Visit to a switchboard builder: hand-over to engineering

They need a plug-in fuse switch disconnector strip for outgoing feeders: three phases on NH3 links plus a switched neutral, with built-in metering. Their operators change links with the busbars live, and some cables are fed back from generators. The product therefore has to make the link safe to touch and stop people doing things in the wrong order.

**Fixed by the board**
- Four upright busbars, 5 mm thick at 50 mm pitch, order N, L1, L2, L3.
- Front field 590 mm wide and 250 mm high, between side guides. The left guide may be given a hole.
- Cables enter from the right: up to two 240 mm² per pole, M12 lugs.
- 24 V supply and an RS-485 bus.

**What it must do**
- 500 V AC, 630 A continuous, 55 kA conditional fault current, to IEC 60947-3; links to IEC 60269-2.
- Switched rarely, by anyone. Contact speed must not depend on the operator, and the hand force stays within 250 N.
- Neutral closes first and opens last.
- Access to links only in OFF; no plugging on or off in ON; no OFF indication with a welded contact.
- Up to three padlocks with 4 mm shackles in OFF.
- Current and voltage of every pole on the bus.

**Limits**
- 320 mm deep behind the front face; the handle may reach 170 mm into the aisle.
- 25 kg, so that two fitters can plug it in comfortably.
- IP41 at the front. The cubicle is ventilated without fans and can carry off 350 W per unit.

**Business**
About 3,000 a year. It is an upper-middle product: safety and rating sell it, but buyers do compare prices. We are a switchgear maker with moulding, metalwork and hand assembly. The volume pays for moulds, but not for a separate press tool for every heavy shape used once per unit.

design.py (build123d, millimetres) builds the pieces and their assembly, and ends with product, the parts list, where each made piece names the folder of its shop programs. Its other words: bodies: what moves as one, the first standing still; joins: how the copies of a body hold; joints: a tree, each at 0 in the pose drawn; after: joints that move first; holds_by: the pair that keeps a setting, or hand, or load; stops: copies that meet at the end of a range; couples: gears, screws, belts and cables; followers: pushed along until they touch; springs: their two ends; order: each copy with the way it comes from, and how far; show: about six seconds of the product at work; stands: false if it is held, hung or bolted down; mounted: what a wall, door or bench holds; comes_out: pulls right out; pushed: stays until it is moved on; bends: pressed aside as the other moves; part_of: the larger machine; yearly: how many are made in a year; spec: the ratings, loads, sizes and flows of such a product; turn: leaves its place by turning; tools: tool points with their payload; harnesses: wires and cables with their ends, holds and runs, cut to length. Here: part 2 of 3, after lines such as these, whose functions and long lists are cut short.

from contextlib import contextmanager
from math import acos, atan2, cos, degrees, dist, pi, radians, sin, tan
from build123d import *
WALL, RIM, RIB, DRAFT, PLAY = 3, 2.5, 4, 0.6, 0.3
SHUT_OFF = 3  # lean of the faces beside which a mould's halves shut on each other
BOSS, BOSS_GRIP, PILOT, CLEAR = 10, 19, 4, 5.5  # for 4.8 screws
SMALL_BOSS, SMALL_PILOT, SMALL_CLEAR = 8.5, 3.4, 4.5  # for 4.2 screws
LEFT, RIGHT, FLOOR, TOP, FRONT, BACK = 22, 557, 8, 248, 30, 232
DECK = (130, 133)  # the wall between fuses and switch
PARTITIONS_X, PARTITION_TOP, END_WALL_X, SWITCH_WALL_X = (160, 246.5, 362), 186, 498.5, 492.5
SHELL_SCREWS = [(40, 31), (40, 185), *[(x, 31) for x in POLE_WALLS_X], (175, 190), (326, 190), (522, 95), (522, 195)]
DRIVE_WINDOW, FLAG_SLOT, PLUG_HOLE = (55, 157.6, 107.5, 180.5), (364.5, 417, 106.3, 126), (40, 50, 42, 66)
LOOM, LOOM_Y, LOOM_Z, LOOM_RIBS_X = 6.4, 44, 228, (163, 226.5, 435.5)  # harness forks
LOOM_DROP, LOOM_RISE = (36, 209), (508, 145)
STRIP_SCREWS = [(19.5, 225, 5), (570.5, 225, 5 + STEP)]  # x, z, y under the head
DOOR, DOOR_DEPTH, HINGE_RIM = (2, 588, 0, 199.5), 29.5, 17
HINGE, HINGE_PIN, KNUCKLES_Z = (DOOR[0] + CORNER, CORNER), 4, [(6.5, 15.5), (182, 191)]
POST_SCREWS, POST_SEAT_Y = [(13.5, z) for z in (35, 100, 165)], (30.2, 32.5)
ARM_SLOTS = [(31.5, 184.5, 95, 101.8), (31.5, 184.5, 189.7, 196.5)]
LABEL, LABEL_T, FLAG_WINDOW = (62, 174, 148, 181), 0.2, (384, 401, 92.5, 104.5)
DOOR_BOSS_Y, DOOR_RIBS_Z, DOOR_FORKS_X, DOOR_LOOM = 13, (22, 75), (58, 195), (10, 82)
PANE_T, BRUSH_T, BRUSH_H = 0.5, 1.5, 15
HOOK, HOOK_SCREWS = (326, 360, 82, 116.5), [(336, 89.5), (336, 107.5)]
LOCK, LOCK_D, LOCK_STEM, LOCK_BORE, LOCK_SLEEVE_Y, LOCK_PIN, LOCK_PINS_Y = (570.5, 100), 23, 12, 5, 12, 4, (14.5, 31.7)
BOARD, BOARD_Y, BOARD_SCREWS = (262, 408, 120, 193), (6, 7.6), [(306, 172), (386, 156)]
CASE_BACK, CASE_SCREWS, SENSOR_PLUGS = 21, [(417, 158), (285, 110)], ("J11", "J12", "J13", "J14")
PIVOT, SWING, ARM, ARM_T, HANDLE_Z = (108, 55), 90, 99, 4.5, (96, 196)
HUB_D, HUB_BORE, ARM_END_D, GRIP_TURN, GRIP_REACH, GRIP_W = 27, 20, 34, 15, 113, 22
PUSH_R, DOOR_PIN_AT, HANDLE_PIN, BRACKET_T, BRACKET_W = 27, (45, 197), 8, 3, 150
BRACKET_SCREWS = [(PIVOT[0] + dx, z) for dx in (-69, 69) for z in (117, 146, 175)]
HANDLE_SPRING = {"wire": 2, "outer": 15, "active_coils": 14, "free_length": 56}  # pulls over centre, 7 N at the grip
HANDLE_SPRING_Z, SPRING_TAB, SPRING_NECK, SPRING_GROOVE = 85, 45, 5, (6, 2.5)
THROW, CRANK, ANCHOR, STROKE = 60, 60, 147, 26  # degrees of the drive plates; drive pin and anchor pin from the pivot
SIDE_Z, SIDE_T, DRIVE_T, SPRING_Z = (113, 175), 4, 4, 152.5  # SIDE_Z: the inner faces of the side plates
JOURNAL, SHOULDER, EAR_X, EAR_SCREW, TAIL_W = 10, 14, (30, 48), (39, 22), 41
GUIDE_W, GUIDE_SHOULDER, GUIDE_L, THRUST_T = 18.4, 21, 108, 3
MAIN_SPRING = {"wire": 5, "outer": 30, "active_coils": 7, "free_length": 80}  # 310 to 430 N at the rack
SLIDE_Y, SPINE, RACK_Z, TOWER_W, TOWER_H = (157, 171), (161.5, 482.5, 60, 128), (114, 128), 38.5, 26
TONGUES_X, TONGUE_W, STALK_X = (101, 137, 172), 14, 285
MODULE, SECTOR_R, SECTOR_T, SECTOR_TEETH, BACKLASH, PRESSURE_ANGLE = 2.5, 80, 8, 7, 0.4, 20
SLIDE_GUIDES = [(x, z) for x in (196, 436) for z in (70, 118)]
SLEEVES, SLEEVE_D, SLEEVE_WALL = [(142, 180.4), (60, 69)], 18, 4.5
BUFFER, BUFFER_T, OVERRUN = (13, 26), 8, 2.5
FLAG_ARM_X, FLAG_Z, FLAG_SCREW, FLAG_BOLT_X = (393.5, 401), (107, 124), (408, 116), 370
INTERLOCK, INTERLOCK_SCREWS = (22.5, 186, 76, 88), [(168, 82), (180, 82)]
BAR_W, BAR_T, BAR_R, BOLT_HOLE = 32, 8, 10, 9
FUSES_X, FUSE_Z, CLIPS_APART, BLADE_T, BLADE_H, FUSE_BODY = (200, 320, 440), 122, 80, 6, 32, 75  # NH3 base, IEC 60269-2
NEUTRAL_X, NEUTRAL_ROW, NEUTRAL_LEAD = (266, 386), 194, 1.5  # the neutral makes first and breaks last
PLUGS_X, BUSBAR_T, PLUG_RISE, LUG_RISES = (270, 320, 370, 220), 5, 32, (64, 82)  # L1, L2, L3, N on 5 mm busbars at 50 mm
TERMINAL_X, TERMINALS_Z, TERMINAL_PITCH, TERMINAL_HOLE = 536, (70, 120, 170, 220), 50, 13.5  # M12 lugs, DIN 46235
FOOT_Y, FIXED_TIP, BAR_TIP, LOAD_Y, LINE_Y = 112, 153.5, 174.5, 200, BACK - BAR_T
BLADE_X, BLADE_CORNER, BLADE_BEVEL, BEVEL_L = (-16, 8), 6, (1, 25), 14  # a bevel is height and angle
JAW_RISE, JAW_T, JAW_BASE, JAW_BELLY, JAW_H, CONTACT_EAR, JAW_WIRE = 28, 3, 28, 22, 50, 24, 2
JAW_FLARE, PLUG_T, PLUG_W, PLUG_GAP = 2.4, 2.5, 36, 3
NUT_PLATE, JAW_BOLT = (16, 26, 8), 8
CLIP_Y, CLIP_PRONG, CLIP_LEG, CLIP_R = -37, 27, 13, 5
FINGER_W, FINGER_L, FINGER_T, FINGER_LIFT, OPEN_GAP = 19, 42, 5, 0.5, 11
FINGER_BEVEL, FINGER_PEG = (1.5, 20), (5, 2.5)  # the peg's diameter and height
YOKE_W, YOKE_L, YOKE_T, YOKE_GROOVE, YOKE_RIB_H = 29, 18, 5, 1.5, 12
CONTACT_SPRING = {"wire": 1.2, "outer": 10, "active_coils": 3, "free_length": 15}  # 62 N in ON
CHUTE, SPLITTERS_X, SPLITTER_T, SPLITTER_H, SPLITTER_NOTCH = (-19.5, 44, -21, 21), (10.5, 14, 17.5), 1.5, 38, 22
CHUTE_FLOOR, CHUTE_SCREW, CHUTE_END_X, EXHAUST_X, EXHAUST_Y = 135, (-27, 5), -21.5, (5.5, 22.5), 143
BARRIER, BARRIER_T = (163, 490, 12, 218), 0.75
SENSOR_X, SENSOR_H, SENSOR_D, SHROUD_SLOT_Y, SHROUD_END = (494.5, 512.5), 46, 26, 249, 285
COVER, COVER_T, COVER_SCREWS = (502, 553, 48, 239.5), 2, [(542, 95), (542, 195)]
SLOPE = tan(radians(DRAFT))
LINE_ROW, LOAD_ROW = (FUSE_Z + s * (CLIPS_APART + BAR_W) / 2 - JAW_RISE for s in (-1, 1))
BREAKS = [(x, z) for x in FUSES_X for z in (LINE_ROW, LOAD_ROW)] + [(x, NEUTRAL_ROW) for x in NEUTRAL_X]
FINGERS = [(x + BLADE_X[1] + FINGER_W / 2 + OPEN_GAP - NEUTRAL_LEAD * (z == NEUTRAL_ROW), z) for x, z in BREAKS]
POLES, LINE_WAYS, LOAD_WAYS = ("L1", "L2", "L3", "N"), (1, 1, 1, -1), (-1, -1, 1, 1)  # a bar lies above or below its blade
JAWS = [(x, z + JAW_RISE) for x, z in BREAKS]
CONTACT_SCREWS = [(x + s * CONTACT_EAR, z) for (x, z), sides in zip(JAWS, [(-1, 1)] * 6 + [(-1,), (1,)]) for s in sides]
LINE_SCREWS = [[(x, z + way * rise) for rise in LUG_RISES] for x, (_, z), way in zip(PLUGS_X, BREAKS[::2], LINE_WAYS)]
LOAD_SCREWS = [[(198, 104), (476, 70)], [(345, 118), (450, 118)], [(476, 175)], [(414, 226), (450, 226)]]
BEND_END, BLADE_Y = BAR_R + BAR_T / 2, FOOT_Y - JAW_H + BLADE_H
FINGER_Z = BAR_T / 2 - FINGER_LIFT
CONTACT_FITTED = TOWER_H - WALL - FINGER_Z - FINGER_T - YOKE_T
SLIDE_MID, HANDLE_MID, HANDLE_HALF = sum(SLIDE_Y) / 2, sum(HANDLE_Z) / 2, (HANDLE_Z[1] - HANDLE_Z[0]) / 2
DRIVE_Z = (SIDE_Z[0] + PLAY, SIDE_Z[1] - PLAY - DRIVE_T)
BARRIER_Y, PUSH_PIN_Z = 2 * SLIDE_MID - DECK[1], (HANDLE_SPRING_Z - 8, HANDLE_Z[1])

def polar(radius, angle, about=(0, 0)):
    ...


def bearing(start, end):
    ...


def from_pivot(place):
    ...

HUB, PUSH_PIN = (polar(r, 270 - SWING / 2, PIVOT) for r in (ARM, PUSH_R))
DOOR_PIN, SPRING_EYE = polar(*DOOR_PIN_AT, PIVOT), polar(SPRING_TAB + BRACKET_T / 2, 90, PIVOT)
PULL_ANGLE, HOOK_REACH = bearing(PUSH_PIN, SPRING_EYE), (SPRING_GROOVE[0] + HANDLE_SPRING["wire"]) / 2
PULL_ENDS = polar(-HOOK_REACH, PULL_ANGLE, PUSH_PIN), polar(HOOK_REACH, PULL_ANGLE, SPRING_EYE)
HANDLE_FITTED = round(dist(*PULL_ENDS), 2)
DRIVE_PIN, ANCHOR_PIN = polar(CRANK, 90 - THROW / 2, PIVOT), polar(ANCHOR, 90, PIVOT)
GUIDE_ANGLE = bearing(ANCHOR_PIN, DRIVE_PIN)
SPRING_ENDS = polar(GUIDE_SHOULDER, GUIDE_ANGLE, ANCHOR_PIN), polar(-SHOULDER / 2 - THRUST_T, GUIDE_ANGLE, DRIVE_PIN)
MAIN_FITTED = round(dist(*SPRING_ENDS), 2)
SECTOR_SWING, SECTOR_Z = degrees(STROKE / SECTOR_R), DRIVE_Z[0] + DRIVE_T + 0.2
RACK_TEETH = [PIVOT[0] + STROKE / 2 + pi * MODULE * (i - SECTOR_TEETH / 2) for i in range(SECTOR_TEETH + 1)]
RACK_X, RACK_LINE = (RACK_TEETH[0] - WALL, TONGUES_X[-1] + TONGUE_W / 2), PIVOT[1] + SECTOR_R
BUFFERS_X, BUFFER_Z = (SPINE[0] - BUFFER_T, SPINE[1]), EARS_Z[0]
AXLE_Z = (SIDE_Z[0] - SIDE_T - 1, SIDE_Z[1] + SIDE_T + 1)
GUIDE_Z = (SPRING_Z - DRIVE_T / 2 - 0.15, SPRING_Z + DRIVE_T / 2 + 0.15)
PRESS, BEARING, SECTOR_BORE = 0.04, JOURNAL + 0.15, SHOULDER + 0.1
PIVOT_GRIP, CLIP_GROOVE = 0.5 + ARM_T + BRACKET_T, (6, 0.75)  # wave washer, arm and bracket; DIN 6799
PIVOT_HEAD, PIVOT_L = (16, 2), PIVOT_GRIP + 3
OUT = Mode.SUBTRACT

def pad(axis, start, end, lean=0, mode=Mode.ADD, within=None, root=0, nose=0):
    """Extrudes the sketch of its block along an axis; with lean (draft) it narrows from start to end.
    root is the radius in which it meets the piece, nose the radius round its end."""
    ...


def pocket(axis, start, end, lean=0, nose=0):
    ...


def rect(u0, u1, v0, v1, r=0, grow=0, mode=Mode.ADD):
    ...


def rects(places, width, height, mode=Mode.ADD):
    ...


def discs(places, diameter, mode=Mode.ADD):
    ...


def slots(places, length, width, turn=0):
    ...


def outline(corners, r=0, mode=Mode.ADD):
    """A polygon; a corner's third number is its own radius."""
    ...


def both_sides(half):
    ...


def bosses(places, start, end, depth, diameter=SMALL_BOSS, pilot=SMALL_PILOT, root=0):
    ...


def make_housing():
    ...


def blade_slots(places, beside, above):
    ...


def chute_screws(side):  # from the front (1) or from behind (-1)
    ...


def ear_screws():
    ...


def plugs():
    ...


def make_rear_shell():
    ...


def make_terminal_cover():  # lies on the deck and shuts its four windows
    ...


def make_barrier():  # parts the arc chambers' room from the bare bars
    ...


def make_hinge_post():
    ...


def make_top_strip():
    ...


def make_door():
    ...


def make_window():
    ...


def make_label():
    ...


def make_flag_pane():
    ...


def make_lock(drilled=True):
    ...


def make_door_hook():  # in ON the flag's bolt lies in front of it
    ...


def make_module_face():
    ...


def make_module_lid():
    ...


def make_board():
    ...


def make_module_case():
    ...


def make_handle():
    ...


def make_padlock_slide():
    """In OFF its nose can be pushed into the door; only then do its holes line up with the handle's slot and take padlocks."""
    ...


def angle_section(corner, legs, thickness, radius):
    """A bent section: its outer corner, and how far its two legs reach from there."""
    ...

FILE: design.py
def make_handle_bracket():  # carries the handle on the door; its slots end the swing
    half, top, web, t = BRACKET_W / 2, HANDLE_HALF - ARM_T, DOOR_BOSS_Y - PIVOT[1], BRACKET_T
    eye = HANDLE_SPRING_Z - HANDLE_MID
    with BuildPart() as bracket:
        with pad("X", -half, half):
            angle_section((web, top), (3 * t, -top), t, t)
        with pad("Z", top - t, top):
            outline([(half, web + 3 * t), (half, -28, 3), (46, -24, 5), (10, 13, 8), (-10, 13, 8), (-50, -3, 10), (-half, -28, 3), (-half, web + 3 * t)])
            discs([from_pivot(DOOR_PIN)], HANDLE_PIN, OUT)
            Circle(HANDLE_PIN / 2 + 0.1, mode=OUT)
            arc_slot(PUSH_R, 270, SWING, HANDLE_PIN)
        mirror(about=Plane.XY)
        with pad("X", -8, 8):  # the handle spring hooks round the neck of this tab
            angle_section((SPRING_TAB + t, t - top), (8 - SPRING_TAB, eye - 7 + top - t), t, t)
        with pocket("Y", SPRING_TAB, SPRING_TAB + t):
            slots([(s * (SPRING_NECK / 2 + 5), eye) for s in (-1, 1)], 10, 5)
            rects([(s * 7.5, eye - 5) for s in (-1, 1)], 6, 10)
        with pocket("Y", web, web + t):
            discs([(x - PIVOT[0], z - HANDLE_MID) for x, z in BRACKET_SCREWS], SMALL_CLEAR)
    return bracket.part


def arc_slot(radius, middle, swing, pin):
    """Cuts a slot about the origin whose ends stop a pin after its swing."""
    half = swing / 2 - degrees(PLAY / radius)
    SlotArc(Edge.make_circle(radius, start_angle=middle - half, end_angle=middle + half), pin + 2 * PLAY, mode=OUT)


def make_pivot_pin():
    with BuildPart() as pin:
        with pad("Z", 0, PIVOT_HEAD[1]):
            Circle(PIVOT_HEAD[0] / 2)
        with pad("Z", 0, -PIVOT_L):
            Circle(HANDLE_PIN / 2)
        chamfer(pin.edges().group_by(Axis.Z)[0], 0.5)
        with pocket("Z", -PIVOT_GRIP, -PIVOT_GRIP - CLIP_GROOVE[1]):
            Circle(HANDLE_PIN)
            Circle(CLIP_GROOVE[0] / 2, mode=OUT)
    return pin.part


def make_push_pin():  # a diamond knurl holds its upper end; the handle spring hooks into its groove
    with BuildPart() as pin:
        with pad("Z", *PUSH_PIN_Z):
            Circle(HANDLE_PIN / 2)
        chamfer(pin.edges().filter_by(GeomType.CIRCLE), 0.5)
        with pocket("Z", HANDLE_SPRING_Z - SPRING_GROOVE[1] / 2, HANDLE_SPRING_Z + SPRING_GROOVE[1] / 2):
            Circle(HANDLE_PIN)
            Circle(SPRING_GROOVE[0] / 2, mode=OUT)
    return pin.part


def make_side_plate(way):  # its ears point up (1) or down (-1)
    deck, t, tail, nose = DECK[0] - PIVOT[1], SIDE_T, TAIL_W / 2, DOOR_BOSS_Y + BRACKET_T + 1 - PIVOT[1]
    root, hinge, (u, v), (a, b) = deck - 2 * t, from_pivot(HINGE), from_pivot(SLEEVES[0]), EAR_X
    flanks = both_sides([(b, 40, 10), (b, root), (a, root), (a, root - 2, 1.5), (a - t, root - 2, 1.5), (a - t, 80, 10), (tail, 96, 10), (tail, ANCHOR + 14, 10)])
    wing = [(tail, v - 8.5, 2), (u + 10, v - 8.5, 4), (u + 10, v + 12, 6)]
    with BuildPart() as plate:
        with pad("X", *EAR_X):
            angle_section((deck, 0), (-2 * t - 0.4, way * (EAR_SCREW[1] + 8)), t, t)
        with pocket("Y", deck - t, deck):
            discs([(EAR_SCREW[0], way * EAR_SCREW[1])], CLEAR)
        mirror(about=Plane.YZ)
        with pad("Z", 0, way * t):
            outline([(-56, 24, 10), (-56, nose, 5), (32, nose, 12), *flanks[:7], *wing, *flanks[7:]])
            discs([(0, 0), (0, ANCHOR)], BEARING, OUT)
            discs(map(from_pivot, SLEEVES), 8.4, OUT)
            arc_slot(CRANK, 90, THROW, JOURNAL)
            arc_slot(PUSH_R, 270, SWING + 6, HANDLE_PIN)
            for pin in map(from_pivot, (DOOR_PIN, PUSH_PIN)):  # forks take the switching force off the door, and let it open in OFF
                reach = dist(hinge, pin)
                with Locations(hinge):
                    SlotArc(Edge.make_circle(reach, start_angle=0, end_angle=bearing(hinge, pin)), HANDLE_PIN + 2 * PLAY, mode=OUT)
                outline([pin, polar(reach - 11, 0, hinge), polar(reach + 11, 0, hinge)], mode=OUT)
    return plate.part


def make_drive_plate():  # the handle's pin has SWING - THROW degrees of free travel between its horns
    side = 270 + (SWING - THROW) / 2
    horn = lambda along, across: polar(HANDLE_PIN / 2 + across, side + 90, polar(PUSH_R + along, side))
    with BuildPart() as plate:
        with pad("Z", 0, DRIVE_T):
            outline(both_sides([horn(-6, 0), horn(7, 0), horn(7, 12), (11, CRANK + 12, 10)]), 2)
            discs([(0, 0), (0, CRANK)], JOURNAL, OUT)
    return plate.part


def axle(journal, start, end):
    with BuildPart() as body:
        with pad("Z", *AXLE_Z):
            Circle(journal / 2)
        chamfer(body.edges().filter_by(GeomType.CIRCLE), 0.5)
        with pad("Z", start, end):
            Circle(SHOULDER / 2)
    return body.part


def make_rotor_pin():  # one is the drive plates' shaft, the other their drive pin
    with BuildPart() as pin:
        add(axle(JOURNAL + PRESS, DRIVE_Z[0] + DRIVE_T, DRIVE_Z[1]))
        with pocket("Z", *GUIDE_Z):
            Circle(SHOULDER)
            Circle(JOURNAL / 2, mode=OUT)
    return pin.part


def make_anchor_pin():
    return axle(JOURNAL, SIDE_Z[0], GUIDE_Z[0])


def make_guide_bar():  # its fork slides in the drive pin's groove
    head, slot = MAIN_SPRING["outer"] / 2, JOURNAL / 2 + PLAY
    with BuildPart() as guide:
        with pad("Z", -DRIVE_T / 2, DRIVE_T / 2):
            outline(both_sides([(head, -12, 10), (head, GUIDE_SHOULDER), (GUIDE_W / 2, GUIDE_SHOULDER), (GUIDE_W / 2, GUIDE_L, 2),
                                (slot, GUIDE_L, 1), (slot, ANCHOR - CRANK - 7, 4)]))
            Circle(BEARING / 2, mode=OUT)
    return guide.part


def make_sector():  # the drive pin runs free in its slot until the main spring is past dead centre
    root, base, pitch = SECTOR_R - 1.25 * MODULE, SECTOR_R * cos(radians(PRESSURE_ANGLE)), degrees(pi * MODULE / SECTOR_R)
    involute = lambda r: degrees(tan(acos(base / r)) - acos(base / r))
    flank = [polar(r, pitch / 4 + involute(SECTOR_R) - involute(r)) for r in (root - 0.5, SECTOR_R, SECTOR_R + MODULE)]
    with BuildSketch() as tooth:
        with BuildLine():
            for s in (-1, 1):
                ThreePointArc(*[(u, s * v) for u, v in flank])
            for u, v in flank[::2]:
                Line((u, -v), (u, v))
        make_face()
    with BuildPart() as sector:
        with pad("Z", 0, SECTOR_T):
            Circle(root)
            outline(both_sides([(10, -14, 10), (38, CRANK, 14), (20, SECTOR_R)]), mode=Mode.INTERSECT)
            with PolarLocations(0, SECTOR_TEETH, 90 - pitch * (SECTOR_TEETH // 2), pitch * SECTOR_TEETH):
                add(tooth.sketch)
            Circle(SECTOR_BORE / 2, mode=OUT)
            arc_slot(CRANK, 90, THROW - SECTOR_SWING, SHOULDER + 2 * PLAY)
    return sector.part


def tube(outside, bore, length):
    with BuildPart() as body:
        with pad("Z", 0, length):
            Circle(outside / 2)
            Circle(bore / 2, mode=OUT)
    return body.part


def make_sleeve():  # one keeps the rack in mesh, the other closes the mechanism on the bench
    return tube(SLEEVE_D, SLEEVE_D - 2 * SLEEVE_WALL, SIDE_Z[1] - SIDE_Z[0])


def make_buffer():  # 90 Shore A; takes the slide's blow
    with BuildPart() as buffer:
        with pad("X", 0, BUFFER_T):
            RectangleRounded(*BUFFER, 2)
    return buffer.part


def coil(spring, fitted):
    return tube(spring["outer"], spring["outer"] - 2 * spring["wire"], fitted)


def make_main_spring():
    return coil(MAIN_SPRING, MAIN_FITTED)


def make_handle_spring():
    wire = HANDLE_SPRING["wire"]
    loop = (HANDLE_SPRING["outer"] - wire) / 2
    with BuildPart() as spring:
        add(Pos(Z=1.5 * loop) * coil(HANDLE_SPRING, HANDLE_FITTED - 3 * loop))
        with Locations((0, 0, loop), (0, 0, HANDLE_FITTED - loop)):
            Torus(loop, wire / 2, rotation=(90, 0, 0))
        with pad("Z", 0, HANDLE_FITTED, mode=Mode.INTERSECT):  # its length counts to the middle of the hooks' wire
            Circle(2 * loop)
    return spring.part


def make_slide():
    x0, x1, z0, z1 = SPINE
    web, inner, top = SLIDE_MID - WALL / 2, TOWER_H - WALL, LOAD_ROW + TOWER_H
    stalk, rack_z = FINGERS[1][0] + TOWER_W / 2, SECTOR_Z + SECTOR_T / 2
    with BuildPart() as slide:
        with pad("Y", SLIDE_MID, SLIDE_Y[0], DRAFT):
            rect(*SPINE)
            rect(RACK_X[0], x0, *RACK_Z)
            rects(FINGERS, TOWER_W, 2 * TOWER_H)
            rect(stalk, STALK_X, z1, top)  # a stalk and a tie carry the neutral's towers
            rect(stalk, FINGERS[5][0], top - 5, top)
        with pocket("Y", SLIDE_Y[0], web, DRAFT):  # pockets leave a lattice of ribs on a middle web
            rects([((x0 + x1) / 2 + 28.7 * i, (z0 + z1) / 2) for i in range(-5, 6)], 28.7 - WALL, 31)
            for (_, row), first, s in zip(SLIDE_GUIDES, (x0, RACK_X[1]), (-1, 1)):
                ends = [first + WALL, *[x + d for x, z in SLIDE_GUIDES if z == row for d in (-10.5, STROKE + 10.5)], x1 - WALL]
                for a, b in zip(ends[::2], ends[1::2]):
                    rect(a, b, row - 5 * s, row + 6.5 * s)
            rects([((a + b) / 2, sum(RACK_Z) / 2) for a, b in zip(TONGUES_X, TONGUES_X[1:])], 12, 8)
            rect(x0 + 5, RACK_X[1], FLAG_Z[0], SECTOR_Z - WALL)
            rect(stalk, STALK_X - RIB, z1, NEUTRAL_ROW - TOWER_H)
            rect(stalk, FINGERS[6][0] - TOWER_W / 2, z1, top - WALL)
            rects(FINGERS, YOKE_W + 2 * PLAY, 2 * inner + 0.1)
        with pocket("Y", SLIDE_Y[0], SLIDE_MID, DRAFT):
            rects([(x + STROKE / 2, z) for x, z in SLIDE_GUIDES], STROKE + BOSS + 2 * OVERRUN + 0.6, BOSS + 0.8)
            rects(FINGERS, YOKE_W + 2 * PLAY, 2 * inner + 0.1)  # a pair of fingers floats between its springs, guided by two ribs
            rects([(x + s * YOKE_W / 2, z) for x, z in FINGERS for s in (-1, 1)], 2 * (YOKE_GROOVE - PLAY), YOKE_RIB_H, OUT)
        with pocket("Y", SLIDE_Y[0], SLIDE_MID):
            rects([(x, rack_z) for x in TONGUES_X], TONGUE_W - 0.1, SECTOR_T)
        bosses(INTERLOCK_SCREWS, web, SLIDE_Y[0], SLIDE_MID - SLIDE_Y[0])
        mirror(about=Plane.XZ.offset(-SLIDE_MID))
        with Locations(*[Location((x, SLIDE_MID, z + s * inner), (90 + 90 * s, 0, 0)) for x, z in FINGERS for s in (-1, 1)]):
            Cone(3.7, 3, 3)  # pips centre the springs
        bosses([FLAG_SCREW], web, SLIDE_Y[0] - RIB, 13)
    return slide.part


def make_rack():  # its three tongues spread the sector's blow over the slide
    half = lambda depth: (pi * MODULE / 2 - BACKLASH) / 2 + depth * tan(radians(PRESSURE_ANGLE))
    tooth = both_sides([(-half(depth), RACK_LINE + depth) for depth in (1.25 * MODULE, -MODULE)])
    teeth = [(x + u, y) for x in RACK_TEETH for u, y in tooth]
    with BuildPart() as rack:
        with pad("Z", SECTOR_Z, SECTOR_Z + SECTOR_T):
            outline([*teeth, (RACK_X[1], SLIDE_Y[0] - 8), (RACK_X[1], SLIDE_Y[0]), (teeth[0][0], SLIDE_Y[0])])
            rects([(x, SLIDE_MID - 1) for x in TONGUES_X], TONGUE_W, SLIDE_Y[1] - SLIDE_Y[0])
    return rack.part


def make_interlock_bolt():
    """In ON it stands out of the side wall into the switchboard's guide: the unit goes on or off the busbars in OFF only"""
    with BuildPart() as bolt:
        with pad("Y", SLIDE_Y[1], SLIDE_Y[1] + BRACKET_T):
            rect(*INTERLOCK, r=2)
            discs(INTERLOCK_SCREWS, SMALL_CLEAR, OUT)
    return bolt.part


def make_flag():
    (a, b), foot = FLAG_ARM_X, SLIDE_Y[0] - RIB
    x0, x1 = FLAG_WINDOW[0] - 1, FLAG_WINDOW[1] + 1.5
    with BuildPart() as flag:
        for end in (FLAG_WINDOW[2] - 2, HOOK[3]):
            with pad("Z", FLAG_Z[0], end, DRAFT):
                rect(x0, x1, WALL + 1.3, WALL + 3.5)  # the green face
        with pad("Z", FLAG_Z[0], HOOK[3], DRAFT):
            rect(FLAG_BOLT_X, b, DOOR_BOSS_Y - 4.4, DOOR_BOSS_Y - 0.4)  # the bolt that traps the door hook
            rect(a, b, WALL + 2, FRONT + 1)
        with pad("Z", *FLAG_Z, DRAFT):
            rect(a, b, FRONT, foot)
            rect(a + 1, FLAG_SCREW[0] + 6, foot - RIB, foot, grow=SLOPE * (FLAG_SCREW[1] - FLAG_Z[0] - 1))
        with pad("Z", FLAG_Z[0], FLAG_Z[0] + WALL, DRAFT):  # a gusset and a channel section keep the arm from whipping
            outline([(b, FOOT_Y), (FLAG_SCREW[0] + 5, foot - 1), (b - 1, foot - 1), (b - 1, FOOT_Y)])
        with pocket("Z", FLAG_Z[1], FLAG_Z[0] + WALL, DRAFT):
            rect(a, b, WALL + 1.3, foot, grow=-2.2)
        with pocket("Y", foot - RIB - 1, foot + 1):
            slots([(FLAG_SCREW[0], FLAG_Z[1])], 2 * (FLAG_Z[1] - FLAG_SCREW[1]) + SMALL_CLEAR, SMALL_CLEAR, 90)
    return flag.part


# ---- Current path ----
def dress_blade(x, z, tip, way, ground):
    """The corner that faces the yokes is cut off, and the edge that meets the fingers is ground to a lead-in."""
    edge, (height, angle) = x + BLADE_X[1], BLADE_BEVEL
    with pocket("Z", z - BAR_T / 2, z + BAR_T / 2):
        outline([(edge, tip), (edge - BLADE_CORNER, tip), (edge, tip + way * BLADE_CORNER)])
    if ground:
        with pocket("Y", tip, tip + way * BEVEL_L):
            for s in (-1, 1):
                face = z + s * BAR_T / 2
                outline([(edge, face), (edge - height / tan(radians(angle)), face), (edge, face - s * height)])


def make_fixed_contact(ground=True):
    half, ear = BAR_W / 2, CONTACT_EAR + 10
    with BuildPart() as contact:
        with pad("X", *BLADE_X):
            angle_section((FOOT_Y, -BAR_T / 2), (FIXED_TIP - FOOT_Y, JAW_RISE), BAR_T, BAR_R)
        dress_blade(0, 0, FIXED_TIP, -1, ground)
        with pad("Y", FOOT_Y, FOOT_Y + BAR_T):
            outline(both_sides([(ear, BEND_END + 2), (ear, JAW_RISE + 8), (half, JAW_RISE + half)]), 4)
        with pocket("Y", FOOT_Y, FOOT_Y + BAR_T):
            discs([(0, JAW_RISE)], BOLT_HOLE)
            discs([(s * CONTACT_EAR, JAW_RISE) for s in (-1, 1)], CLEAR + 1)
    return contact.part


def jaw(gap, t=JAW_T, width=BAR_W, splay=0):
    side, leg = (JAW_BASE - t) / 2, (gap + t) / 2
    middle = both_sides([(leg + JAW_FLARE, -JAW_H + 0.6), (leg, -JAW_H + 7), (leg + splay, -JAW_BELLY - side + leg + splay),
                         (side, -JAW_BELLY), (side, -t / 2)])
    with BuildPart() as body:
        with BuildSketch():
            for hand in (Side.LEFT, Side.RIGHT):
                with BuildLine():
                    FilletPolyline(*middle, radius=1.5 * t)
                    offset(amount=t / 2, side=hand)
                make_face()
        extrude(amount=width / 2, both=True)
        with pocket("Y", -t, 0):
            Circle(BOLT_HOLE / 2)
    return body.part


def make_fuse_jaw():  # as the blade spreads it
    return jaw(BLADE_T)


def make_plug_jaw():  # at rest, centred on a gauge as it is bolted; the busbar spreads its tips by 1 mm each, with 190 N
    return jaw(PLUG_GAP, PLUG_T, PLUG_W, splay=1)


def make_nut_plate():  # the jaw's sides keep it from going round
    width, length, thickness = NUT_PLATE
    with BuildPart() as plate:
        with pad("Z", 0, thickness):
            Rectangle(width, length)
            Circle(JAW_BOLT / 2, mode=OUT)
    return plate.part


def clip_span(gap):
    return (gap + JAW_WIRE) / 2 + JAW_T - PLAY


def jaw_spring(gap):
    """A wire clip whose two prongs press on the legs of a jaw."""
    span, top = clip_span(gap), CLIP_PRONG / 2 + CLIP_R
    knee = CLIP_Y + CLIP_R + CLIP_LEG
    with BuildPart() as clip:
        with BuildLine():
            for x in (span, -span):
                FilletPolyline((x, CLIP_Y, -CLIP_PRONG / 2), (x, CLIP_Y, top), (x, knee, top), radius=CLIP_R)
            ThreePointArc((span, knee, top), (0, knee + span, top), (-span, knee, top))
        with BuildSketch(Plane.XY.offset(-CLIP_PRONG / 2)):
            discs([(span, CLIP_Y)], JAW_WIRE)
        sweep()
    return clip.part


def make_fuse_jaw_spring():
    return jaw_spring(BLADE_T)


def make_plug_jaw_spring():
    return jaw_spring(PLUG_GAP)


def make_finger():  # runs in contact grease
    height, angle = FINGER_BEVEL
    with BuildPart() as finger:
        with pad("Z", 0, FINGER_T):
            RectangleRounded(FINGER_W, FINGER_L, 2.5)
        with pocket("Y", -FINGER_L, FINGER_L):  # lead-in
            outline([(-FINGER_W / 2, 0), (height / tan(radians(angle)) - FINGER_W / 2, 0), (-FINGER_W / 2, height)])
        with pad("Z", FINGER_T, FINGER_T + FINGER_PEG[1]):  # a half-sheared peg is pressed into the yoke
            Circle(FINGER_PEG[0] / 2)
        with pocket("Z", 0, FINGER_PEG[1]):
            Circle(FINGER_PEG[0] / 2)
    return finger.part


def yoke_plan():
    RectangleRounded(YOKE_W, YOKE_L, 1)
    rects([(s * YOKE_W / 2, 0) for s in (-1, 1)], 2 * YOKE_GROOVE, WALL + 0.4, OUT)


def make_yoke():
    """Two iron yokes ring a pair of fingers, with two gaps of 1 mm. At a link's let-through of 46 kA they pull with 230 N:
    with the spring (62) and the fingers' own attraction (170), more than the 260 to 410 N that would lift a finger."""
    top = FINGER_T + YOKE_T
    with BuildPart() as yoke:
        with pad("Z", -FINGER_Z, top):
            yoke_plan()
        with pocket("Z", -FINGER_Z, FINGER_T):
            Rectangle(FINGER_W + 0.2, FINGER_L)
        with pocket("Z", FINGER_T, FINGER_T + FINGER_PEG[1] + 0.2):
            Circle(FINGER_PEG[0] / 2 - PRESS)
        with pad("Z", top, top + 1, 12):  # centres the spring
            Circle(3.6)
    return yoke.part


def make_contact_spring():
    return coil(CONTACT_SPRING, CONTACT_FITTED)


def exhausts():
    for s in (-1, 1):
        rect(*EXHAUST_X, s * (CHUTE[3] - RIB - 1), s * (CHUTE[3] + 1))


def make_arc_chute():  # two, mouth to mouth, make a chamber round both arcs of a break
    (x0, x1, z0, z1), (x, z) = CHUTE, CHUTE_SCREW
    with BuildPart() as chute:
        with pad("Y", DECK[1], FIXED_TIP, DRAFT):
            rect(*CHUTE, r=3)
            rect(CHUTE_END_X - 1, x0, z0 + RIB, z1 - RIB)
        with pad("Y", DECK[1], SLIDE_MID, DRAFT):  # the halves meet in an end wall, which faces the next pole
            rect(CHUTE_END_X - WALL, CHUTE_END_X, z0 + RIB, z1 - RIB)
            rect(x - 5, CHUTE_END_X - 0.5, -z - 5, z + 5, r=2)
        with pocket("Y", FIXED_TIP, CHUTE_FLOOR, DRAFT):
            rect(x0 + 2, x1 - 2, z0 + RIB, z1 - RIB, r=1)
        with pocket("Y", DECK[1], EXHAUST_Y, SHUT_OFF):  # the gas leaves behind the splitters, and draws the arc into them
            exhausts()
        for end, lean in ((FIXED_TIP, -DRAFT), (EXHAUST_Y, 0)):  # grooves lead the splitters into their seats
            with pocket("Y", EXHAUST_Y + RIM, end, lean):
                rects([(seat, 0) for seat in SPLITTERS_X], SPLITTER_T, SPLITTER_H - 2 * PRESS)
        with pocket("Y", CHUTE_FLOOR, DECK[1], DRAFT):
            blade_slots([(0, 0)], 1, 2.3)
        with pocket("Y", SLIDE_MID, DECK[1], DRAFT):
            discs([(x, z)], SMALL_CLEAR + 0.6)
        with pocket("Y", SLIDE_MID, SLIDE_MID - 15, DRAFT):
            discs([(x, -z)], SMALL_PILOT + 0.2)
    return chute.part


def make_splitter():  # stands in the open gap; the fingers pass through its notch
    half, notch, root = SPLITTER_H / 2, SPLITTER_NOTCH / 2, SLIDE_MID - FINGER_L / 2 - 1
    with BuildPart() as plate:
        with pad("X", -SPLITTER_T / 2, SPLITTER_T / 2):
            corners = both_sides([(half, CHUTE_FLOOR, 1), (half, FIXED_TIP, 1), (notch, FIXED_TIP, 1), (notch, root, 2)])
            outline([(y, z, r) for z, y, r in corners])
    return plate.part


def bar(blade, way, face, corners, holes, ground):
    """A flat bar whose front lies at y = face, with its contact blade bent forward."""
    x, z = blade
    with BuildPart() as body:
        with pad("X", x + BLADE_X[0], x + BLADE_X[1]):
            angle_section((face + BAR_T, z - way * BAR_T / 2), (BAR_TIP - face - BAR_T, way * PLUG_RISE), BAR_T, BAR_R)
        dress_blade(x, z, BAR_TIP, 1, ground)
        with pad("Y", face, face + BAR_T):
            outline(corners)
        with pocket("Y", face, face + BAR_T):
            for places, diameter in holes:
                discs(places, diameter)
    return body.part


def make_line_bar(pole, ground=True):
    i, half = POLES.index(pole), BAR_W / 2
    (x, _), (plug, z), way = BREAKS[2 * i], plugs()[i], LINE_WAYS[i]
    a, b, end = min(x, plug) - half, max(x, plug) + half, LUG_RISES[1] - PLUG_RISE + 11
    corners = [(a, -half, 0), (b, -half, 0), (b, half, 2), (plug + 11, half, 2), (plug + 11, end, 6),
               (plug - 11, end, 6), (plug - 11, half, 2), (a, half, 2)]
    return bar(BREAKS[2 * i], way, LINE_Y, [(u, z + way * v, r) for u, v, r in corners], [([(plug, z)], BOLT_HOLE), (LINE_SCREWS[i], CLEAR)], ground)


def make_load_bar(pole, ground=True):
    i, half = POLES.index(pole), BAR_W / 2
    (x, row), way, z, end = BREAKS[2 * i + 1], LOAD_WAYS[i], TERMINALS_Z[i], TERMINAL_X + 20
    level = row + way * PLUG_RISE
    if pole == "L1":  # it drops under the other two
        lower, upper = [(x - half, z - half, 10)], [(x + half, z + half, 4), (x + half, level + half), (x - half, level + half)]
    else:
        a, b = FUSES_X[2] + 22, SWITCH_WALL_X - 6
        lower, upper = [(x - half, level - half), (a, level - half), (b, z - half)], [(b, z + half), (a, level + half), (x - half, level + half)]
    corners = [*lower, (end, z - half, 3), (end, z + half, 3), *upper]
    return bar((x, row), way, LOAD_Y, corners, [([(TERMINAL_X, z)], TERMINAL_HOLE), (LOAD_SCREWS[i], CLEAR)], ground)


def make_neutral_link():
    with BuildPart() as link:
        with pad("Y", FOOT_Y - BAR_T, FOOT_Y):
            rect(*NEUTRAL_X, 0, 0, r=4, grow=BAR_W / 2)
            discs([(x, 0) for x in NEUTRAL_X], BOLT_HOLE, OUT)
    return link.part


# ---- Bought parts ----
def tapping_screw(d, length):
    with BuildPart() as screw:
        with BuildSketch(Plane.XZ):
            outline([(0, -length), (0.1 * d, -length), (d / 2, 0.8 * d - length), (d / 2, 0), (0.95 * d, 0),
                     (0.95 * d, 0.48 * d), (0.63 * d, 0.83 * d), (0, 0.83 * d)])
        revolve(axis=Axis.Z)
        with pocket("Z", d, 0.35 * d):
            RegularPolygon(0.38 * d, 6)
    return screw.part


def hex_bolt(d, length, flats, head):
    with BuildPart() as bolt:
        with pad("Z", 0, head):
            RegularPolygon(flats / 2, 6, major_radius=False)
        with pad("Z", 0, -length):
            Circle(d / 2)
    return bolt.part


def hex_nut(d, flats, height):
    with BuildPart() as nut:
        with pad("Z", 0, height):
            RegularPolygon(flats / 2, 6, major_radius=False)
            Circle(d / 2, mode=OUT)
    return nut.part


def grooved_pin(d, length):  # as its hole closes it
    with BuildPart() as pin:
        with pad("Z", 0, length):
            Circle(d / 2)
    return pin.part


def make_brush():  # closes an arm's slot
    x0, x1 = ARM_SLOTS[0][:2]
    with BuildPart() as brush:
        with pad("Y", -BRUSH_T / 2, BRUSH_T / 2):
            rect(x0 - 2, x1 + 2, -BRUSH_H, 0)
            rects([(PIVOT[0] - PIVOT[1] + WALL + BRUSH_T / 2, 0)], 43, 2 * ARM_T + 2, OUT)  # where the arm parts the bristles
    return brush.part


def make_e_clip():
    with BuildPart() as clip:
        add(tube(12, CLIP_GROOVE[0], 0.7))
        with pocket("Z", 0, 1):
            rect(0, 6, -2.6, 2.6)
    return clip.part


def make_fuse_link():  # NH3, IEC 60269-2; the origin is the middle of the blades' rear edge
    with BuildPart() as link:
        with pad("Z", -75, 75):
            rect(-BLADE_T / 2, BLADE_T / 2, -BLADE_H, 0, r=1.5)
        with pad("Z", -FUSE_BODY / 2, FUSE_BODY / 2):
            rect(-35.5, 35.5, -57, 14, r=6)
        for z in (-33.5, 31):  # grip lugs
            with pad("Z", z, z + 2.5):
                rect(-3, 3, -60, -50)
                rect(-5, 5, -70, -60)
    return link.part


def make_sensor():
    with BuildPart() as sensor:
        with pad("X", *SENSOR_X):
            RectangleRounded(SENSOR_D, SENSOR_H, 4)
            Rectangle(BAR_T + 1, BAR_W + 1, mode=OUT)
        for s in (-1, 1):  # the screws that clamp it and tap the voltage
            with pad("Y", s * BAR_T / 2, s * BAR_T):
                discs([(sum(SENSOR_X) / 2, 0)], 4)
    return sensor.part


def make_data_plug():
    y0, y1, z0, z1 = PLUG_HOLE
    with BuildPart() as plug:
        with pad("X", RIGHT - 12, RIGHT):
            rect(*PLUG_HOLE, grow=-0.1)
        with pad("X", RIGHT, RIGHT + 10):
            rect(*PLUG_HOLE, grow=1.5)
        with pocket("X", RIGHT + 10, RIGHT + 2):
            rects([((y0 + y1) / 2, (z0 + z1) / 2 + 5.08 * (i - 1.5)) for i in range(4)], 6, 4)
        with pad("Y", y0 + 2, y1 - 2):  # snap barbs
            for z, s in ((z0, -1), (z1, 1)):
                outline([(RIGHT - 2.8, z - s), (RIGHT - 2.8, z + 0.5 * s), (RIGHT - 9, z - s)])
    return plug.part


# ---- Assembly ----
def facing(way, x, y, z):
    """The place of a screw, nut or washer whose top looks to the front (-1) or to the rear (1)."""
    return Location((x, y, z), (-90 * way, 0, 0))


FLIP = Rot(0, 180, 0)

if __name__ == "__main__":
    screw, small_screw, board_screw = tapping_screw(4.8, 19), tapping_screw(4.2, 13), tapping_screw(2.9, 9.5)
    jaw_bolt, link_bolt, terminal_bolt = hex_bolt(JAW_BOLT, 25, 13, 5.3), hex_bolt(JAW_BOLT, 30, 13, 5.3), hex_bolt(12, 40, 18, 7.5)
    nut, terminal_nut, washer, terminal_washer = hex_nut(JAW_BOLT, 13, 6.8), hex_nut(12, 18, 10.8), tube(18, 8.4, 2), tube(29, 13, 3)
    contact, chute, splitter, finger, contact_spring = make_fixed_contact(), make_arc_chute(), make_splitter(), make_finger(), make_contact_spring()
    fuse_jaw, fuse_spring, plug_jaw, plug_spring = make_fuse_jaw(), make_fuse_jaw_spring(), make_plug_jaw(), make_plug_jaw_spring()
    drive_plate, pivot_pin, e_clip, buffer, brush = make_drive_plate(), make_pivot_pin(), make_e_clip(), make_buffer(), make_brush()
    link, sensor, hinge_pin, lock_pin = make_fuse_link(), make_sensor(), grooved_pin(HINGE_PIN, 20), grooved_pin(LOCK_PIN, 24)
    rotor_pin, nut_plate, slide_washer, wave_washer = make_rotor_pin(), make_nut_plate(), tube(15, 5.3, 1), tube(14, 8.2, 0.5)
    yoke, sleeve, tie_bolt, chute_screw = make_yoke(), make_sleeve(), hex_bolt(8, 80, 13, 5.3), tapping_screw(4.2, 45)
    on_guide = [Location((*end, SPRING_Z), (0, 0, GUIDE_ANGLE)) * Rot(0, 90, 0) for end in SPRING_ENDS]
    pivots = [Pos(*PIVOT, HANDLE_Z[0]) * FLIP, Pos(*PIVOT, HANDLE_Z[1])]
    fingers = [Pos(x, SLIDE_MID, z) * Rot(turn, 0, 0) * Pos(Z=FINGER_Z) for x, z in FINGERS for turn in (0, 180)]
    chutes = [Pos(x, SLIDE_MID, z) * Rot(turn, 0, 0) * Pos(Y=-SLIDE_MID) for turn in (0, 180) for x, z in BREAKS]
    on_hub = Location((*HUB, HANDLE_MID), (0, 0, -GRIP_TURN))
    on_boss = on_hub * Rot(0, 90, 0) * Pos(Z=WALL / 2 + BRACKET_T)
    assembly = Compound(children=[
        Location() * make_housing(),  # Housing-1
        Location() * make_rear_shell(),  # Rear shell-1
        Location() * make_hinge_post(),  # Hinge post-1
        Location() * make_top_strip(),  # Top strip-1
        Location() * make_terminal_cover(),  # Terminal cover-1
        Location() * make_door(),  # Door-1
        Location() * make_window(),  # Window-1
        Location() * make_label(),  # Label-1
        Location() * make_flag_pane(),  # Flag pane-1
        *[Pos(0, WALL + BRUSH_T / 2, HANDLE_MID) * Rot(turn, 0, 0) * Pos(Z=HANDLE_HALF + 0.7) * brush for turn in (0, 180)],  # Brush
        Location() * make_door_hook(),  # Door hook-1
        *[Pos(*HINGE, z) * hinge_pin for z in (DOOR[2] + PLAY, DOOR[3] - 21)],  # Hinge pin
        Pos(LOCK[0], 0, LOCK[1]) * make_lock(),  # Lock-1
        *[Location((LOCK[0] - 12, y, LOCK[1]), (0, 90, 0)) * lock_pin for y in LOCK_PINS_Y],  # Lock pin
        facing(1, LOCK[0], LOCK_SLEEVE_Y, LOCK[1]) * tube(18, 12.2, 0.5),  # Lock wave washer-1
        Location() * make_module_face(),  # Module face-1
        Location() * make_module_lid(),  # Module lid-1
        facing(1, 0, BOARD_Y[0], 0) * make_board(),  # Board-1
        Location() * make_module_case(),  # Module case-1
        on_hub * make_handle(),  # Handle-1
        on_hub * make_padlock_slide(),  # Padlock slide-1
        Location((*PULL_ENDS[0], HANDLE_SPRING_Z), (0, 0, PULL_ANGLE)) * Rot(0, 90, 90) * make_handle_spring(),  # Handle spring-1
        Pos(*PIVOT, HANDLE_MID) * make_handle_bracket(),  # Handle bracket-1
        *[place * Pos(Z=0.5) * pivot_pin for place in pivots],  # Pivot pin
        *[place * wave_washer for place in pivots],  # Wave washer
        on_boss * wave_washer,  # Wave washer-3
        *[place * Pos(Z=-PIVOT_GRIP - 0.2) * e_clip for place in pivots],  # E-clip
        Pos(*PUSH_PIN) * make_push_pin(),  # Push pin-1
        Pos(*DOOR_PIN, HANDLE_MID - 50) * tube(HANDLE_PIN, 5, 100),  # Door pin-1
        Pos(*PIVOT, SIDE_Z[0]) * make_side_plate(-1),  # Lower side plate-1
        Pos(*PIVOT, SIDE_Z[1]) * make_side_plate(1),  # Upper side plate-1
        *[Pos(*place, SIDE_Z[0]) * sleeve for place in SLEEVES],  # Sleeve
        *[Pos(*place, SIDE_Z[0] - SIDE_T) * FLIP * tie_bolt for place in SLEEVES],  # Tie bolt
        *[Pos(*place, SIDE_Z[1] + SIDE_T) * nut for place in SLEEVES],  # Tie nut
        *[Location((*PIVOT, z), (0, 0, -THROW / 2)) * drive_plate for z in DRIVE_Z],  # Drive plate
        *[Pos(*place) * rotor_pin for place in (PIVOT, DRIVE_PIN)],  # Rotor pin
        Pos(*ANCHOR_PIN) * make_anchor_pin(),  # Anchor pin-1
        Pos(*ANCHOR_PIN, SIDE_Z[1] - 20) * tube(16, 10.2, 20),  # Spacer-1
        Location((*ANCHOR_PIN, SPRING_Z), (0, 0, GUIDE_ANGLE - 90)) * make_guide_bar(),  # Guide bar-1
        on_guide[0] * make_main_spring(),  # Main spring-1
        on_guide[1] * tube(30, 19, THRUST_T),  # Thrust washer-1
        Location((*PIVOT, SECTOR_Z), (0, 0, -SECTOR_SWING / 2)) * make_sector(),  # Sector-1
        Pos(*PIVOT, DRIVE_Z[1] - 45) * tube(18, 14.2, 45),  # Sector spacer-1
        Location() * make_slide(),  # Slide-1
        Location() * make_rack(),  # Rack-1
        Location() * make_interlock_bolt(),  # Interlock bolt-1
        *[facing(1, x, SLIDE_Y[1] + PLAY, z) * slide_washer for x, z in SLIDE_GUIDES],  # Slide washer
        on_boss * Pos(Z=0.5) * slide_washer,  # Slide washer-5
        on_boss * Pos(Z=1.5) * small_screw,  # Padlock screw-1
        *[Pos(x, SLIDE_MID, BUFFER_Z) * buffer for x in BUFFERS_X],  # Buffer
        Location() * make_flag(),  # Flag-1
        *[place * finger for place in fingers],  # Finger
        *[place * yoke for place in fingers],  # Yoke
        *[place * Pos(Z=FINGER_T + YOKE_T) * contact_spring for place in fingers],  # Contact spring
        *[Pos(x, 0, z) * contact for x, z in BREAKS],  # Fixed contact
        *[place * chute for place in chutes],  # Arc chute
        *[place * Pos(x) * splitter for place in chutes for x in SPLITTERS_X],  # Splitter
        Location() * make_barrier(),  # Barrier-1
        *[Pos(x, FOOT_Y, z) * fuse_jaw for x, z in JAWS[:6]],  # Fuse jaw
        *[Location((x, FOOT_Y, z), (0, 180 * (z < FUSE_Z), 0)) * fuse_spring for x, z in JAWS[:6]],  # Fuse jaw spring
        *[Pos(x, BLADE_Y, FUSE_Z) * link for x in FUSES_X],  # Fuse link

        Pos(Z=NEUTRAL_ROW + JAW_RISE) * make_neutral_link(),  # Neutral link-1
        *[Location((x, BACK, z), (0, 0, 180)) * plug_jaw for x, z in plugs()],  # Plug jaw
        *[Location((x, BACK, z + (PLUG_W - BAR_W) / 2), (0, 0, 180)) * plug_spring for x, z in plugs()],  # Plug jaw spring
        Location() * make_line_bar("L1"),  # Line bar L1-1
        Location() * make_line_bar("L2"),  # Line bar L2-1
        Location() * make_line_bar("L3"),  # Line bar L3-1
        Location() * make_line_bar("N"),  # Line bar N-1
        Location() * make_load_bar("L1"),  # Load bar L1-1
        Location() * make_load_bar("L2"),  # Load bar L2-1
        Location() * make_load_bar("L3"),  # Load bar L3-1
        Location() * make_load_bar("N"),  # Load bar N-1
        *[Pos(0, LOAD_Y + BAR_T / 2, z) * sensor for z in TERMINALS_Z],  # Sensor
        Location() * make_data_plug(),  # Data plug-1
        *[facing(1, x, FOOT_Y + BAR_T, z) * washer for x, z in JAWS],  # Conical washer
        *[facing(-1, x, LINE_Y, z) * washer for x, z in plugs()],  # Conical washer
        *[facing(1, x, FOOT_Y + BAR_T + 2, z) * jaw_bolt for x, z in JAWS[:6]],  # Jaw bolt
        *[facing(-1, x, LINE_Y - 2, z) * jaw_bolt for x, z in plugs()],  # Jaw bolt
        *[facing(1, x, FOOT_Y + BAR_T + 2, z) * link_bolt for x, z in JAWS[6:]],  # Link bolt
        *[facing(-1, x, FOOT_Y - JAW_T, z) * nut_plate for x, z in JAWS[:6]],  # Nut plate
        *[facing(-1, x, FOOT_Y - BAR_T, z) * nut for x, z in JAWS[6:]],  # Nut
        *[facing(1, x, BACK + JAW_T, z) * nut_plate for x, z in plugs()],  # Nut plate
        *[facing(1, TERMINAL_X, LOAD_Y + BAR_T, z) * terminal_bolt for z in TERMINALS_Z],  # Terminal bolt
        *[facing(-1, TERMINAL_X, LOAD_Y, z) * terminal_washer for z in TERMINALS_Z],  # Terminal washer
        *[facing(-1, TERMINAL_X, LOAD_Y - 3, z) * terminal_nut for z in TERMINALS_Z],  # Terminal nut
        *[facing(-1, x, FOOT_Y, z) * screw for x, z in CONTACT_SCREWS],  # Contact screw
        *[facing(-1, x, DECK[0], z) * chute_screw for x, z in chute_screws(1)],  # Chute screw
        *[facing(1, x, BARRIER_Y + BARRIER_T, z) * chute_screw for x, z in chute_screws(-1)],  # Chute screw
        *[facing(1, x, SLIDE_Y[1] + BRACKET_T, z) * small_screw for x, z in INTERLOCK_SCREWS],  # Interlock screw
        *[facing(-1, x, DECK[0] - SIDE_T, z) * screw for x, z in ear_screws()],  # Mechanism screw
        *[facing(1, x, SLIDE_Y[1] + PLAY + 1, z) * screw for x, z in SLIDE_GUIDES],  # Slide screw
        facing(-1, FLAG_SCREW[0], SLIDE_Y[0] - 2 * RIB, FLAG_SCREW[1]) * small_screw,  # Flag screw-1
        *[facing(-1, x, LINE_Y, z) * screw for x, z in sum(LINE_SCREWS, [])],  # Line screw
        *[facing(-1, x, LOAD_Y, z) * screw for x, z in sum(LOAD_SCREWS, [])],  # Load screw
        *[facing(1, x, BACK + WALL, z) * screw for x, z in SHELL_SCREWS],  # Shell screw
        *[facing(1, x, POST_SEAT_Y[1] + 0.1, z) * small_screw for x, z in POST_SCREWS],  # Post screw
        *[facing(-1, x, DECK[0] - COVER_T, z) * small_screw for x, z in COVER_SCREWS],  # Cover screw
        *[facing(-1, x, y, z) * screw for x, z, y in STRIP_SCREWS],  # Strip screw
        *[facing(1, x, DOOR_BOSS_Y + BRACKET_T, z) * small_screw for x, z in BRACKET_SCREWS + HOOK_SCREWS + CASE_SCREWS],  # Door screw
        *[facing(1, x, BOARD_Y[1], z) * board_screw for x, z in BOARD_SCREWS],  # Board screw
    ])


# ---- Product ----
X, Y, Z = [1, 0, 0], [0, 1, 0], [0, 0, 1]
AHEAD, BEHIND, ABOVE, BELOW = [0, -1, 0], Y, Z, [0, 0, -1]
ALONG_GUIDE = [*polar(1, GUIDE_ANGLE), 0]
LIGHT, DARK = "#d9dad5 plastic", "#43494b plastic"
SPRUNG = {"material": "spring steel", "finish": "blackened steel"}


def copies(name, count):
    return [f"{name}-{i + 1}" for i in range(count)]


def made(material, finish, *names, **more):
    return {n: {"folder": n.lower().replace(" ", "_"), "material": material, "finish": finish, **more} for n in names}


def bought(what, *names, **more):
    return {n: {"bought": what, **more} for n in names}


def put(way, travel, *names):
    return {"put": list(names), "from": way, "travel": travel}


def group(name, first, *steps):
    return {"group": name, "steps": [{"put": [first]}, *steps]}


def jaw_group(name, seat, kind, n, bolt, washer, way):
    back = [-v for v in way]
    return group(name, seat, put(way, 20, f"{kind} jaw-{n}"), put(ABOVE, 40, f"Nut plate-{bolt}"), put(back, 10, f"Conical washer-{washer}"),
                 put(back, 30, f"Jaw bolt-{bolt}"), put(BELOW if kind == "Fuse" and n % 2 else ABOVE, 40, f"{kind} jaw spring-{n}"))


BLADES = [f"{side} bar {pole}-1" for pole in POLES for side in ("Line", "Load")]
FINGER_SEATS = [(2 * i + k + 1, i + 1, x, z, s) for i, (x, z) in enumerate(FINGERS) for k, s in enumerate((1, -1))]

SENSOR_LEADS = {pole: [LOOM_RISE[0], LOAD_Y + (BAR_T - SENSOR_D) / 2, z] for pole, z in zip(POLES, TERMINALS_Z)}
HARNESS = {  # extra-low voltage only: the sensors divide the mains down
    "name": "Metering", "after": "Lock pin-2",
    "ends": {**{ref: {"board": "Board-1", "ref": ref, "keyed": "by the length of its leads"} for ref in SENSOR_PLUGS},
             "J3": {"board": "Board-1", "ref": "J3"},
             **{pole: {"on": f"Sensor-{n}", "by": "lead", "at": SENSOR_LEADS[pole], "out": AHEAD, "row": Z, "pitch": 1.5} for n, pole in enumerate(POLES, 1)},
             "bus": {"on": "Data plug-1", "by": "lead", "at": [RIGHT - 12, sum(PLUG_HOLE[:2]) / 2, sum(PLUG_HOLE[2:]) / 2], "out": [-1, 0, 0], "row": Z, "pitch": 2}},
    "holds": {"rise": {"by": "Housing-1", "at": [LOOM_RISE[0], LOOM_Y, LOOM_RISE[1]], "along": Z},
              **{f"top{i}": {"by": "Housing-1", "at": [x, LOOM_Y, LOOM_Z], "along": X} for i, x in enumerate((*LOOM_RIBS_X, END_WALL_X), 1)},
              "drop": {"by": "Housing-1", "at": [LOOM_DROP[0], LOOM_Y, LOOM_DROP[1]], "along": Z},
              **{f"door{i}": {"by": "Door-1", "at": [x, *DOOR_LOOM], "along": X} for i, x in enumerate(DOOR_FORKS_X, 1)},
              "low": {"at": [LOOM_RISE[0], LOOM_Y, 120], "along": Z}, "high": {"at": [526, LOOM_Y + 2, 199], "along": Z},
              "fan": {"at": [228, 14, 112], "along": Z}},
    "runs": [["bus", 90, "low"], ["fan", 97, "J3"], *[["fan", length, ref] for length, ref in zip((47, 56, 67, 79), SENSOR_PLUGS)],
             *[{"via": [pole, length, [LOOM_RISE[0] - 1, DECK[0], z], joint], "cover": "sleeve"}
               for pole, z, length, joint in zip(POLES, TERMINALS_Z, (180, 160, 165, 165), ("low", "low", "high", "high"))],
             {"via": ["low", 25, "rise", 58, "high", 44, "top4", 64, "top3", 210, "top2", 64, "top1", 150, "drop"], "cover": "ties"},
             {"via": ["drop", 180, "door1"], "cover": "braid"}, {"via": ["door1", 137, "door2", 49, "fan"], "cover": "ties"}],
    "wires": [[net, f"{pole}.{n}", f"{ref}.{n}", f"AWG26 {colour} PTFE", 0.02] for pole, ref in zip(POLES, SENSOR_PLUGS)
              for n, (net, colour) in enumerate((("+5V", "red"), (f"I_{pole}", "white"), ("GND", "black"), (f"U_{pole}", "violet")), 1)],
    "cables": [{"kind": "4x0.14 screened cable", "d": 4, "from": "bus", "to": "J3",
                "cores": [[net, str(n), str(n), colour, 0.05]
                          for n, (net, colour) in enumerate((("+24V", "brown"), ("GND", "white"), ("BUS_A", "yellow"), ("BUS_B", "green")), 1)]}],
}

product = {
    "name": "NH3 switch disconnector fuse, four-pole plug-in strip with metering",
    "yearly": 3000,
    "pieces": {
        **made("PA6-GF30 V0", LIGHT, "Housing", "Rear shell", "Hinge post", "Handle"),
        **made("PA6-GF30 V0", DARK, "Slide", "Lock"),
        **made("PA6-GF30 V0", "#169c2a plastic", "Flag"),
        **made("PC-ABS V0", DARK, "Door", "Top strip", "Module case"),
        **made("PC-ABS V0", "#e6e8ea plastic", "Module face"),
        **made("PC V0", "clear", "Window", "Terminal cover", "Flag pane", "Barrier"),
        **made("PC V0", "clear", "Module lid", flexible=True),
        **made("polyester film", "#d8dcdf plastic", "Label"),
        **made("BMC", "#b9b4a6 plastic", "Arc chute"),
        **made("rubber PU", "#c9902a plastic", "Buffer"),
        **made("FR4", "green", "Board"),
        **made("copper CuCr1Zr", "silver", "Fuse jaw", "Plug jaw"),
        **made("copper ETP", "silver", "Fixed contact", "Finger", "Neutral link",
               *[f"{side} bar {pole}" for side in ("Line", "Load") for pole in POLES]),
        **made("steel DC01", "zinc steel", "Splitter", "Handle bracket", "Door hook"),
        **made("structural steel S355", "zinc steel", "Lower side plate", "Upper side plate", "Drive plate", "Guide bar", "Sector",
               "Sleeve", "Nut plate", "Rack", "Interlock bolt", "Padlock slide"),
        **made("sintered steel", "blackened steel", "Yoke"),
        **made("alloy steel 42CrMo4", "zinc steel", "Push pin"),
        **made("steel C45", "zinc steel", "Rotor pin"),
        **made("free-cutting steel 11SMnPb30", "zinc steel", "Anchor pin", "Pivot pin"),
        **made("spring steel", "blackened steel", "Main spring", "Contact spring", "Handle spring"),
        **made("spring steel", "blackened steel", "Fuse jaw spring", "Plug jaw spring", flexible=True),
        **bought("NH3 fuse link gG 630 A 500 V, 48 W", "Fuse link", material="ceramic steatite", finish="white ceramic", grams=950),
        **bought("Hall busbar current sensor 1000 A, 5 V, with 10 Mohm voltage divider, reinforced insulation, window 33 x 9, with leads", "Sensor",
                 material="PC V0 with iron and copper", finish="black plastic", grams=70),
        **bought("snap-in panel connector 4-pole 5.08, 24 V and RS-485, with leads", "Data plug", material="PA6 V0", finish="black plastic", grams=8),
        **bought("TAPPING 4.8x19", "Contact screw", "Mechanism screw", "Slide screw", "Line screw", "Load screw", "Shell screw", "Strip screw"),
        **bought("TAPPING 4.2x13", "Flag screw", "Post screw", "Cover screw", "Door screw", "Interlock screw", "Padlock screw"),
        **bought("TAPPING 4.2x45", "Chute screw"), **bought("TAPPING 2.9x9.5", "Board screw"),
        **bought("ISO4017 M8x80", "Tie bolt"), **bought("ISO4032 M8", "Tie nut"),  # set with thread locker
        **bought("ISO4017 M8x25", "Jaw bolt"), **bought("ISO4017 M8x30", "Link bolt"), **bought("ISO4032 M8", "Nut"),
        **bought("ISO4017 M12x40", "Terminal bolt"), **bought("ISO4032 M12", "Terminal nut"),
        **bought("conical washer DIN 6796 M8", "Conical washer", material="spring steel", finish="zinc steel", grams=3),
        **bought("conical washer DIN 6796 M12", "Terminal washer", material="spring steel", finish="zinc steel", grams=12),
        **bought("large or penny washer ISO7093 M5, 15 x 1, zinc steel", "Slide washer", material="steel", finish="zinc steel", grams=1.2),
        **bought("light wave washer 12.2 x 18, 25 N at 0.5 high", "Lock wave washer", **SPRUNG, grams=0.2),
        **bought("light wave washer 8.2 x 14, 25 N at 0.5 high", "Wave washer", **SPRUNG, grams=0.1),
        **bought("round spacer 20 long, bore 10.2, outside 16, nylon", "Spacer", material="PA6", finish="white plastic", grams=1),
        **bought("round spacer 45 long, bore 14.2, outside 18, nylon", "Sector spacer", material="PA6", finish="white plastic", grams=5),
        **bought("small washer ISO 7092 18, 19 x 30 x 3, 300 HV", "Thrust washer", material="steel", finish="zinc steel", grams=10),
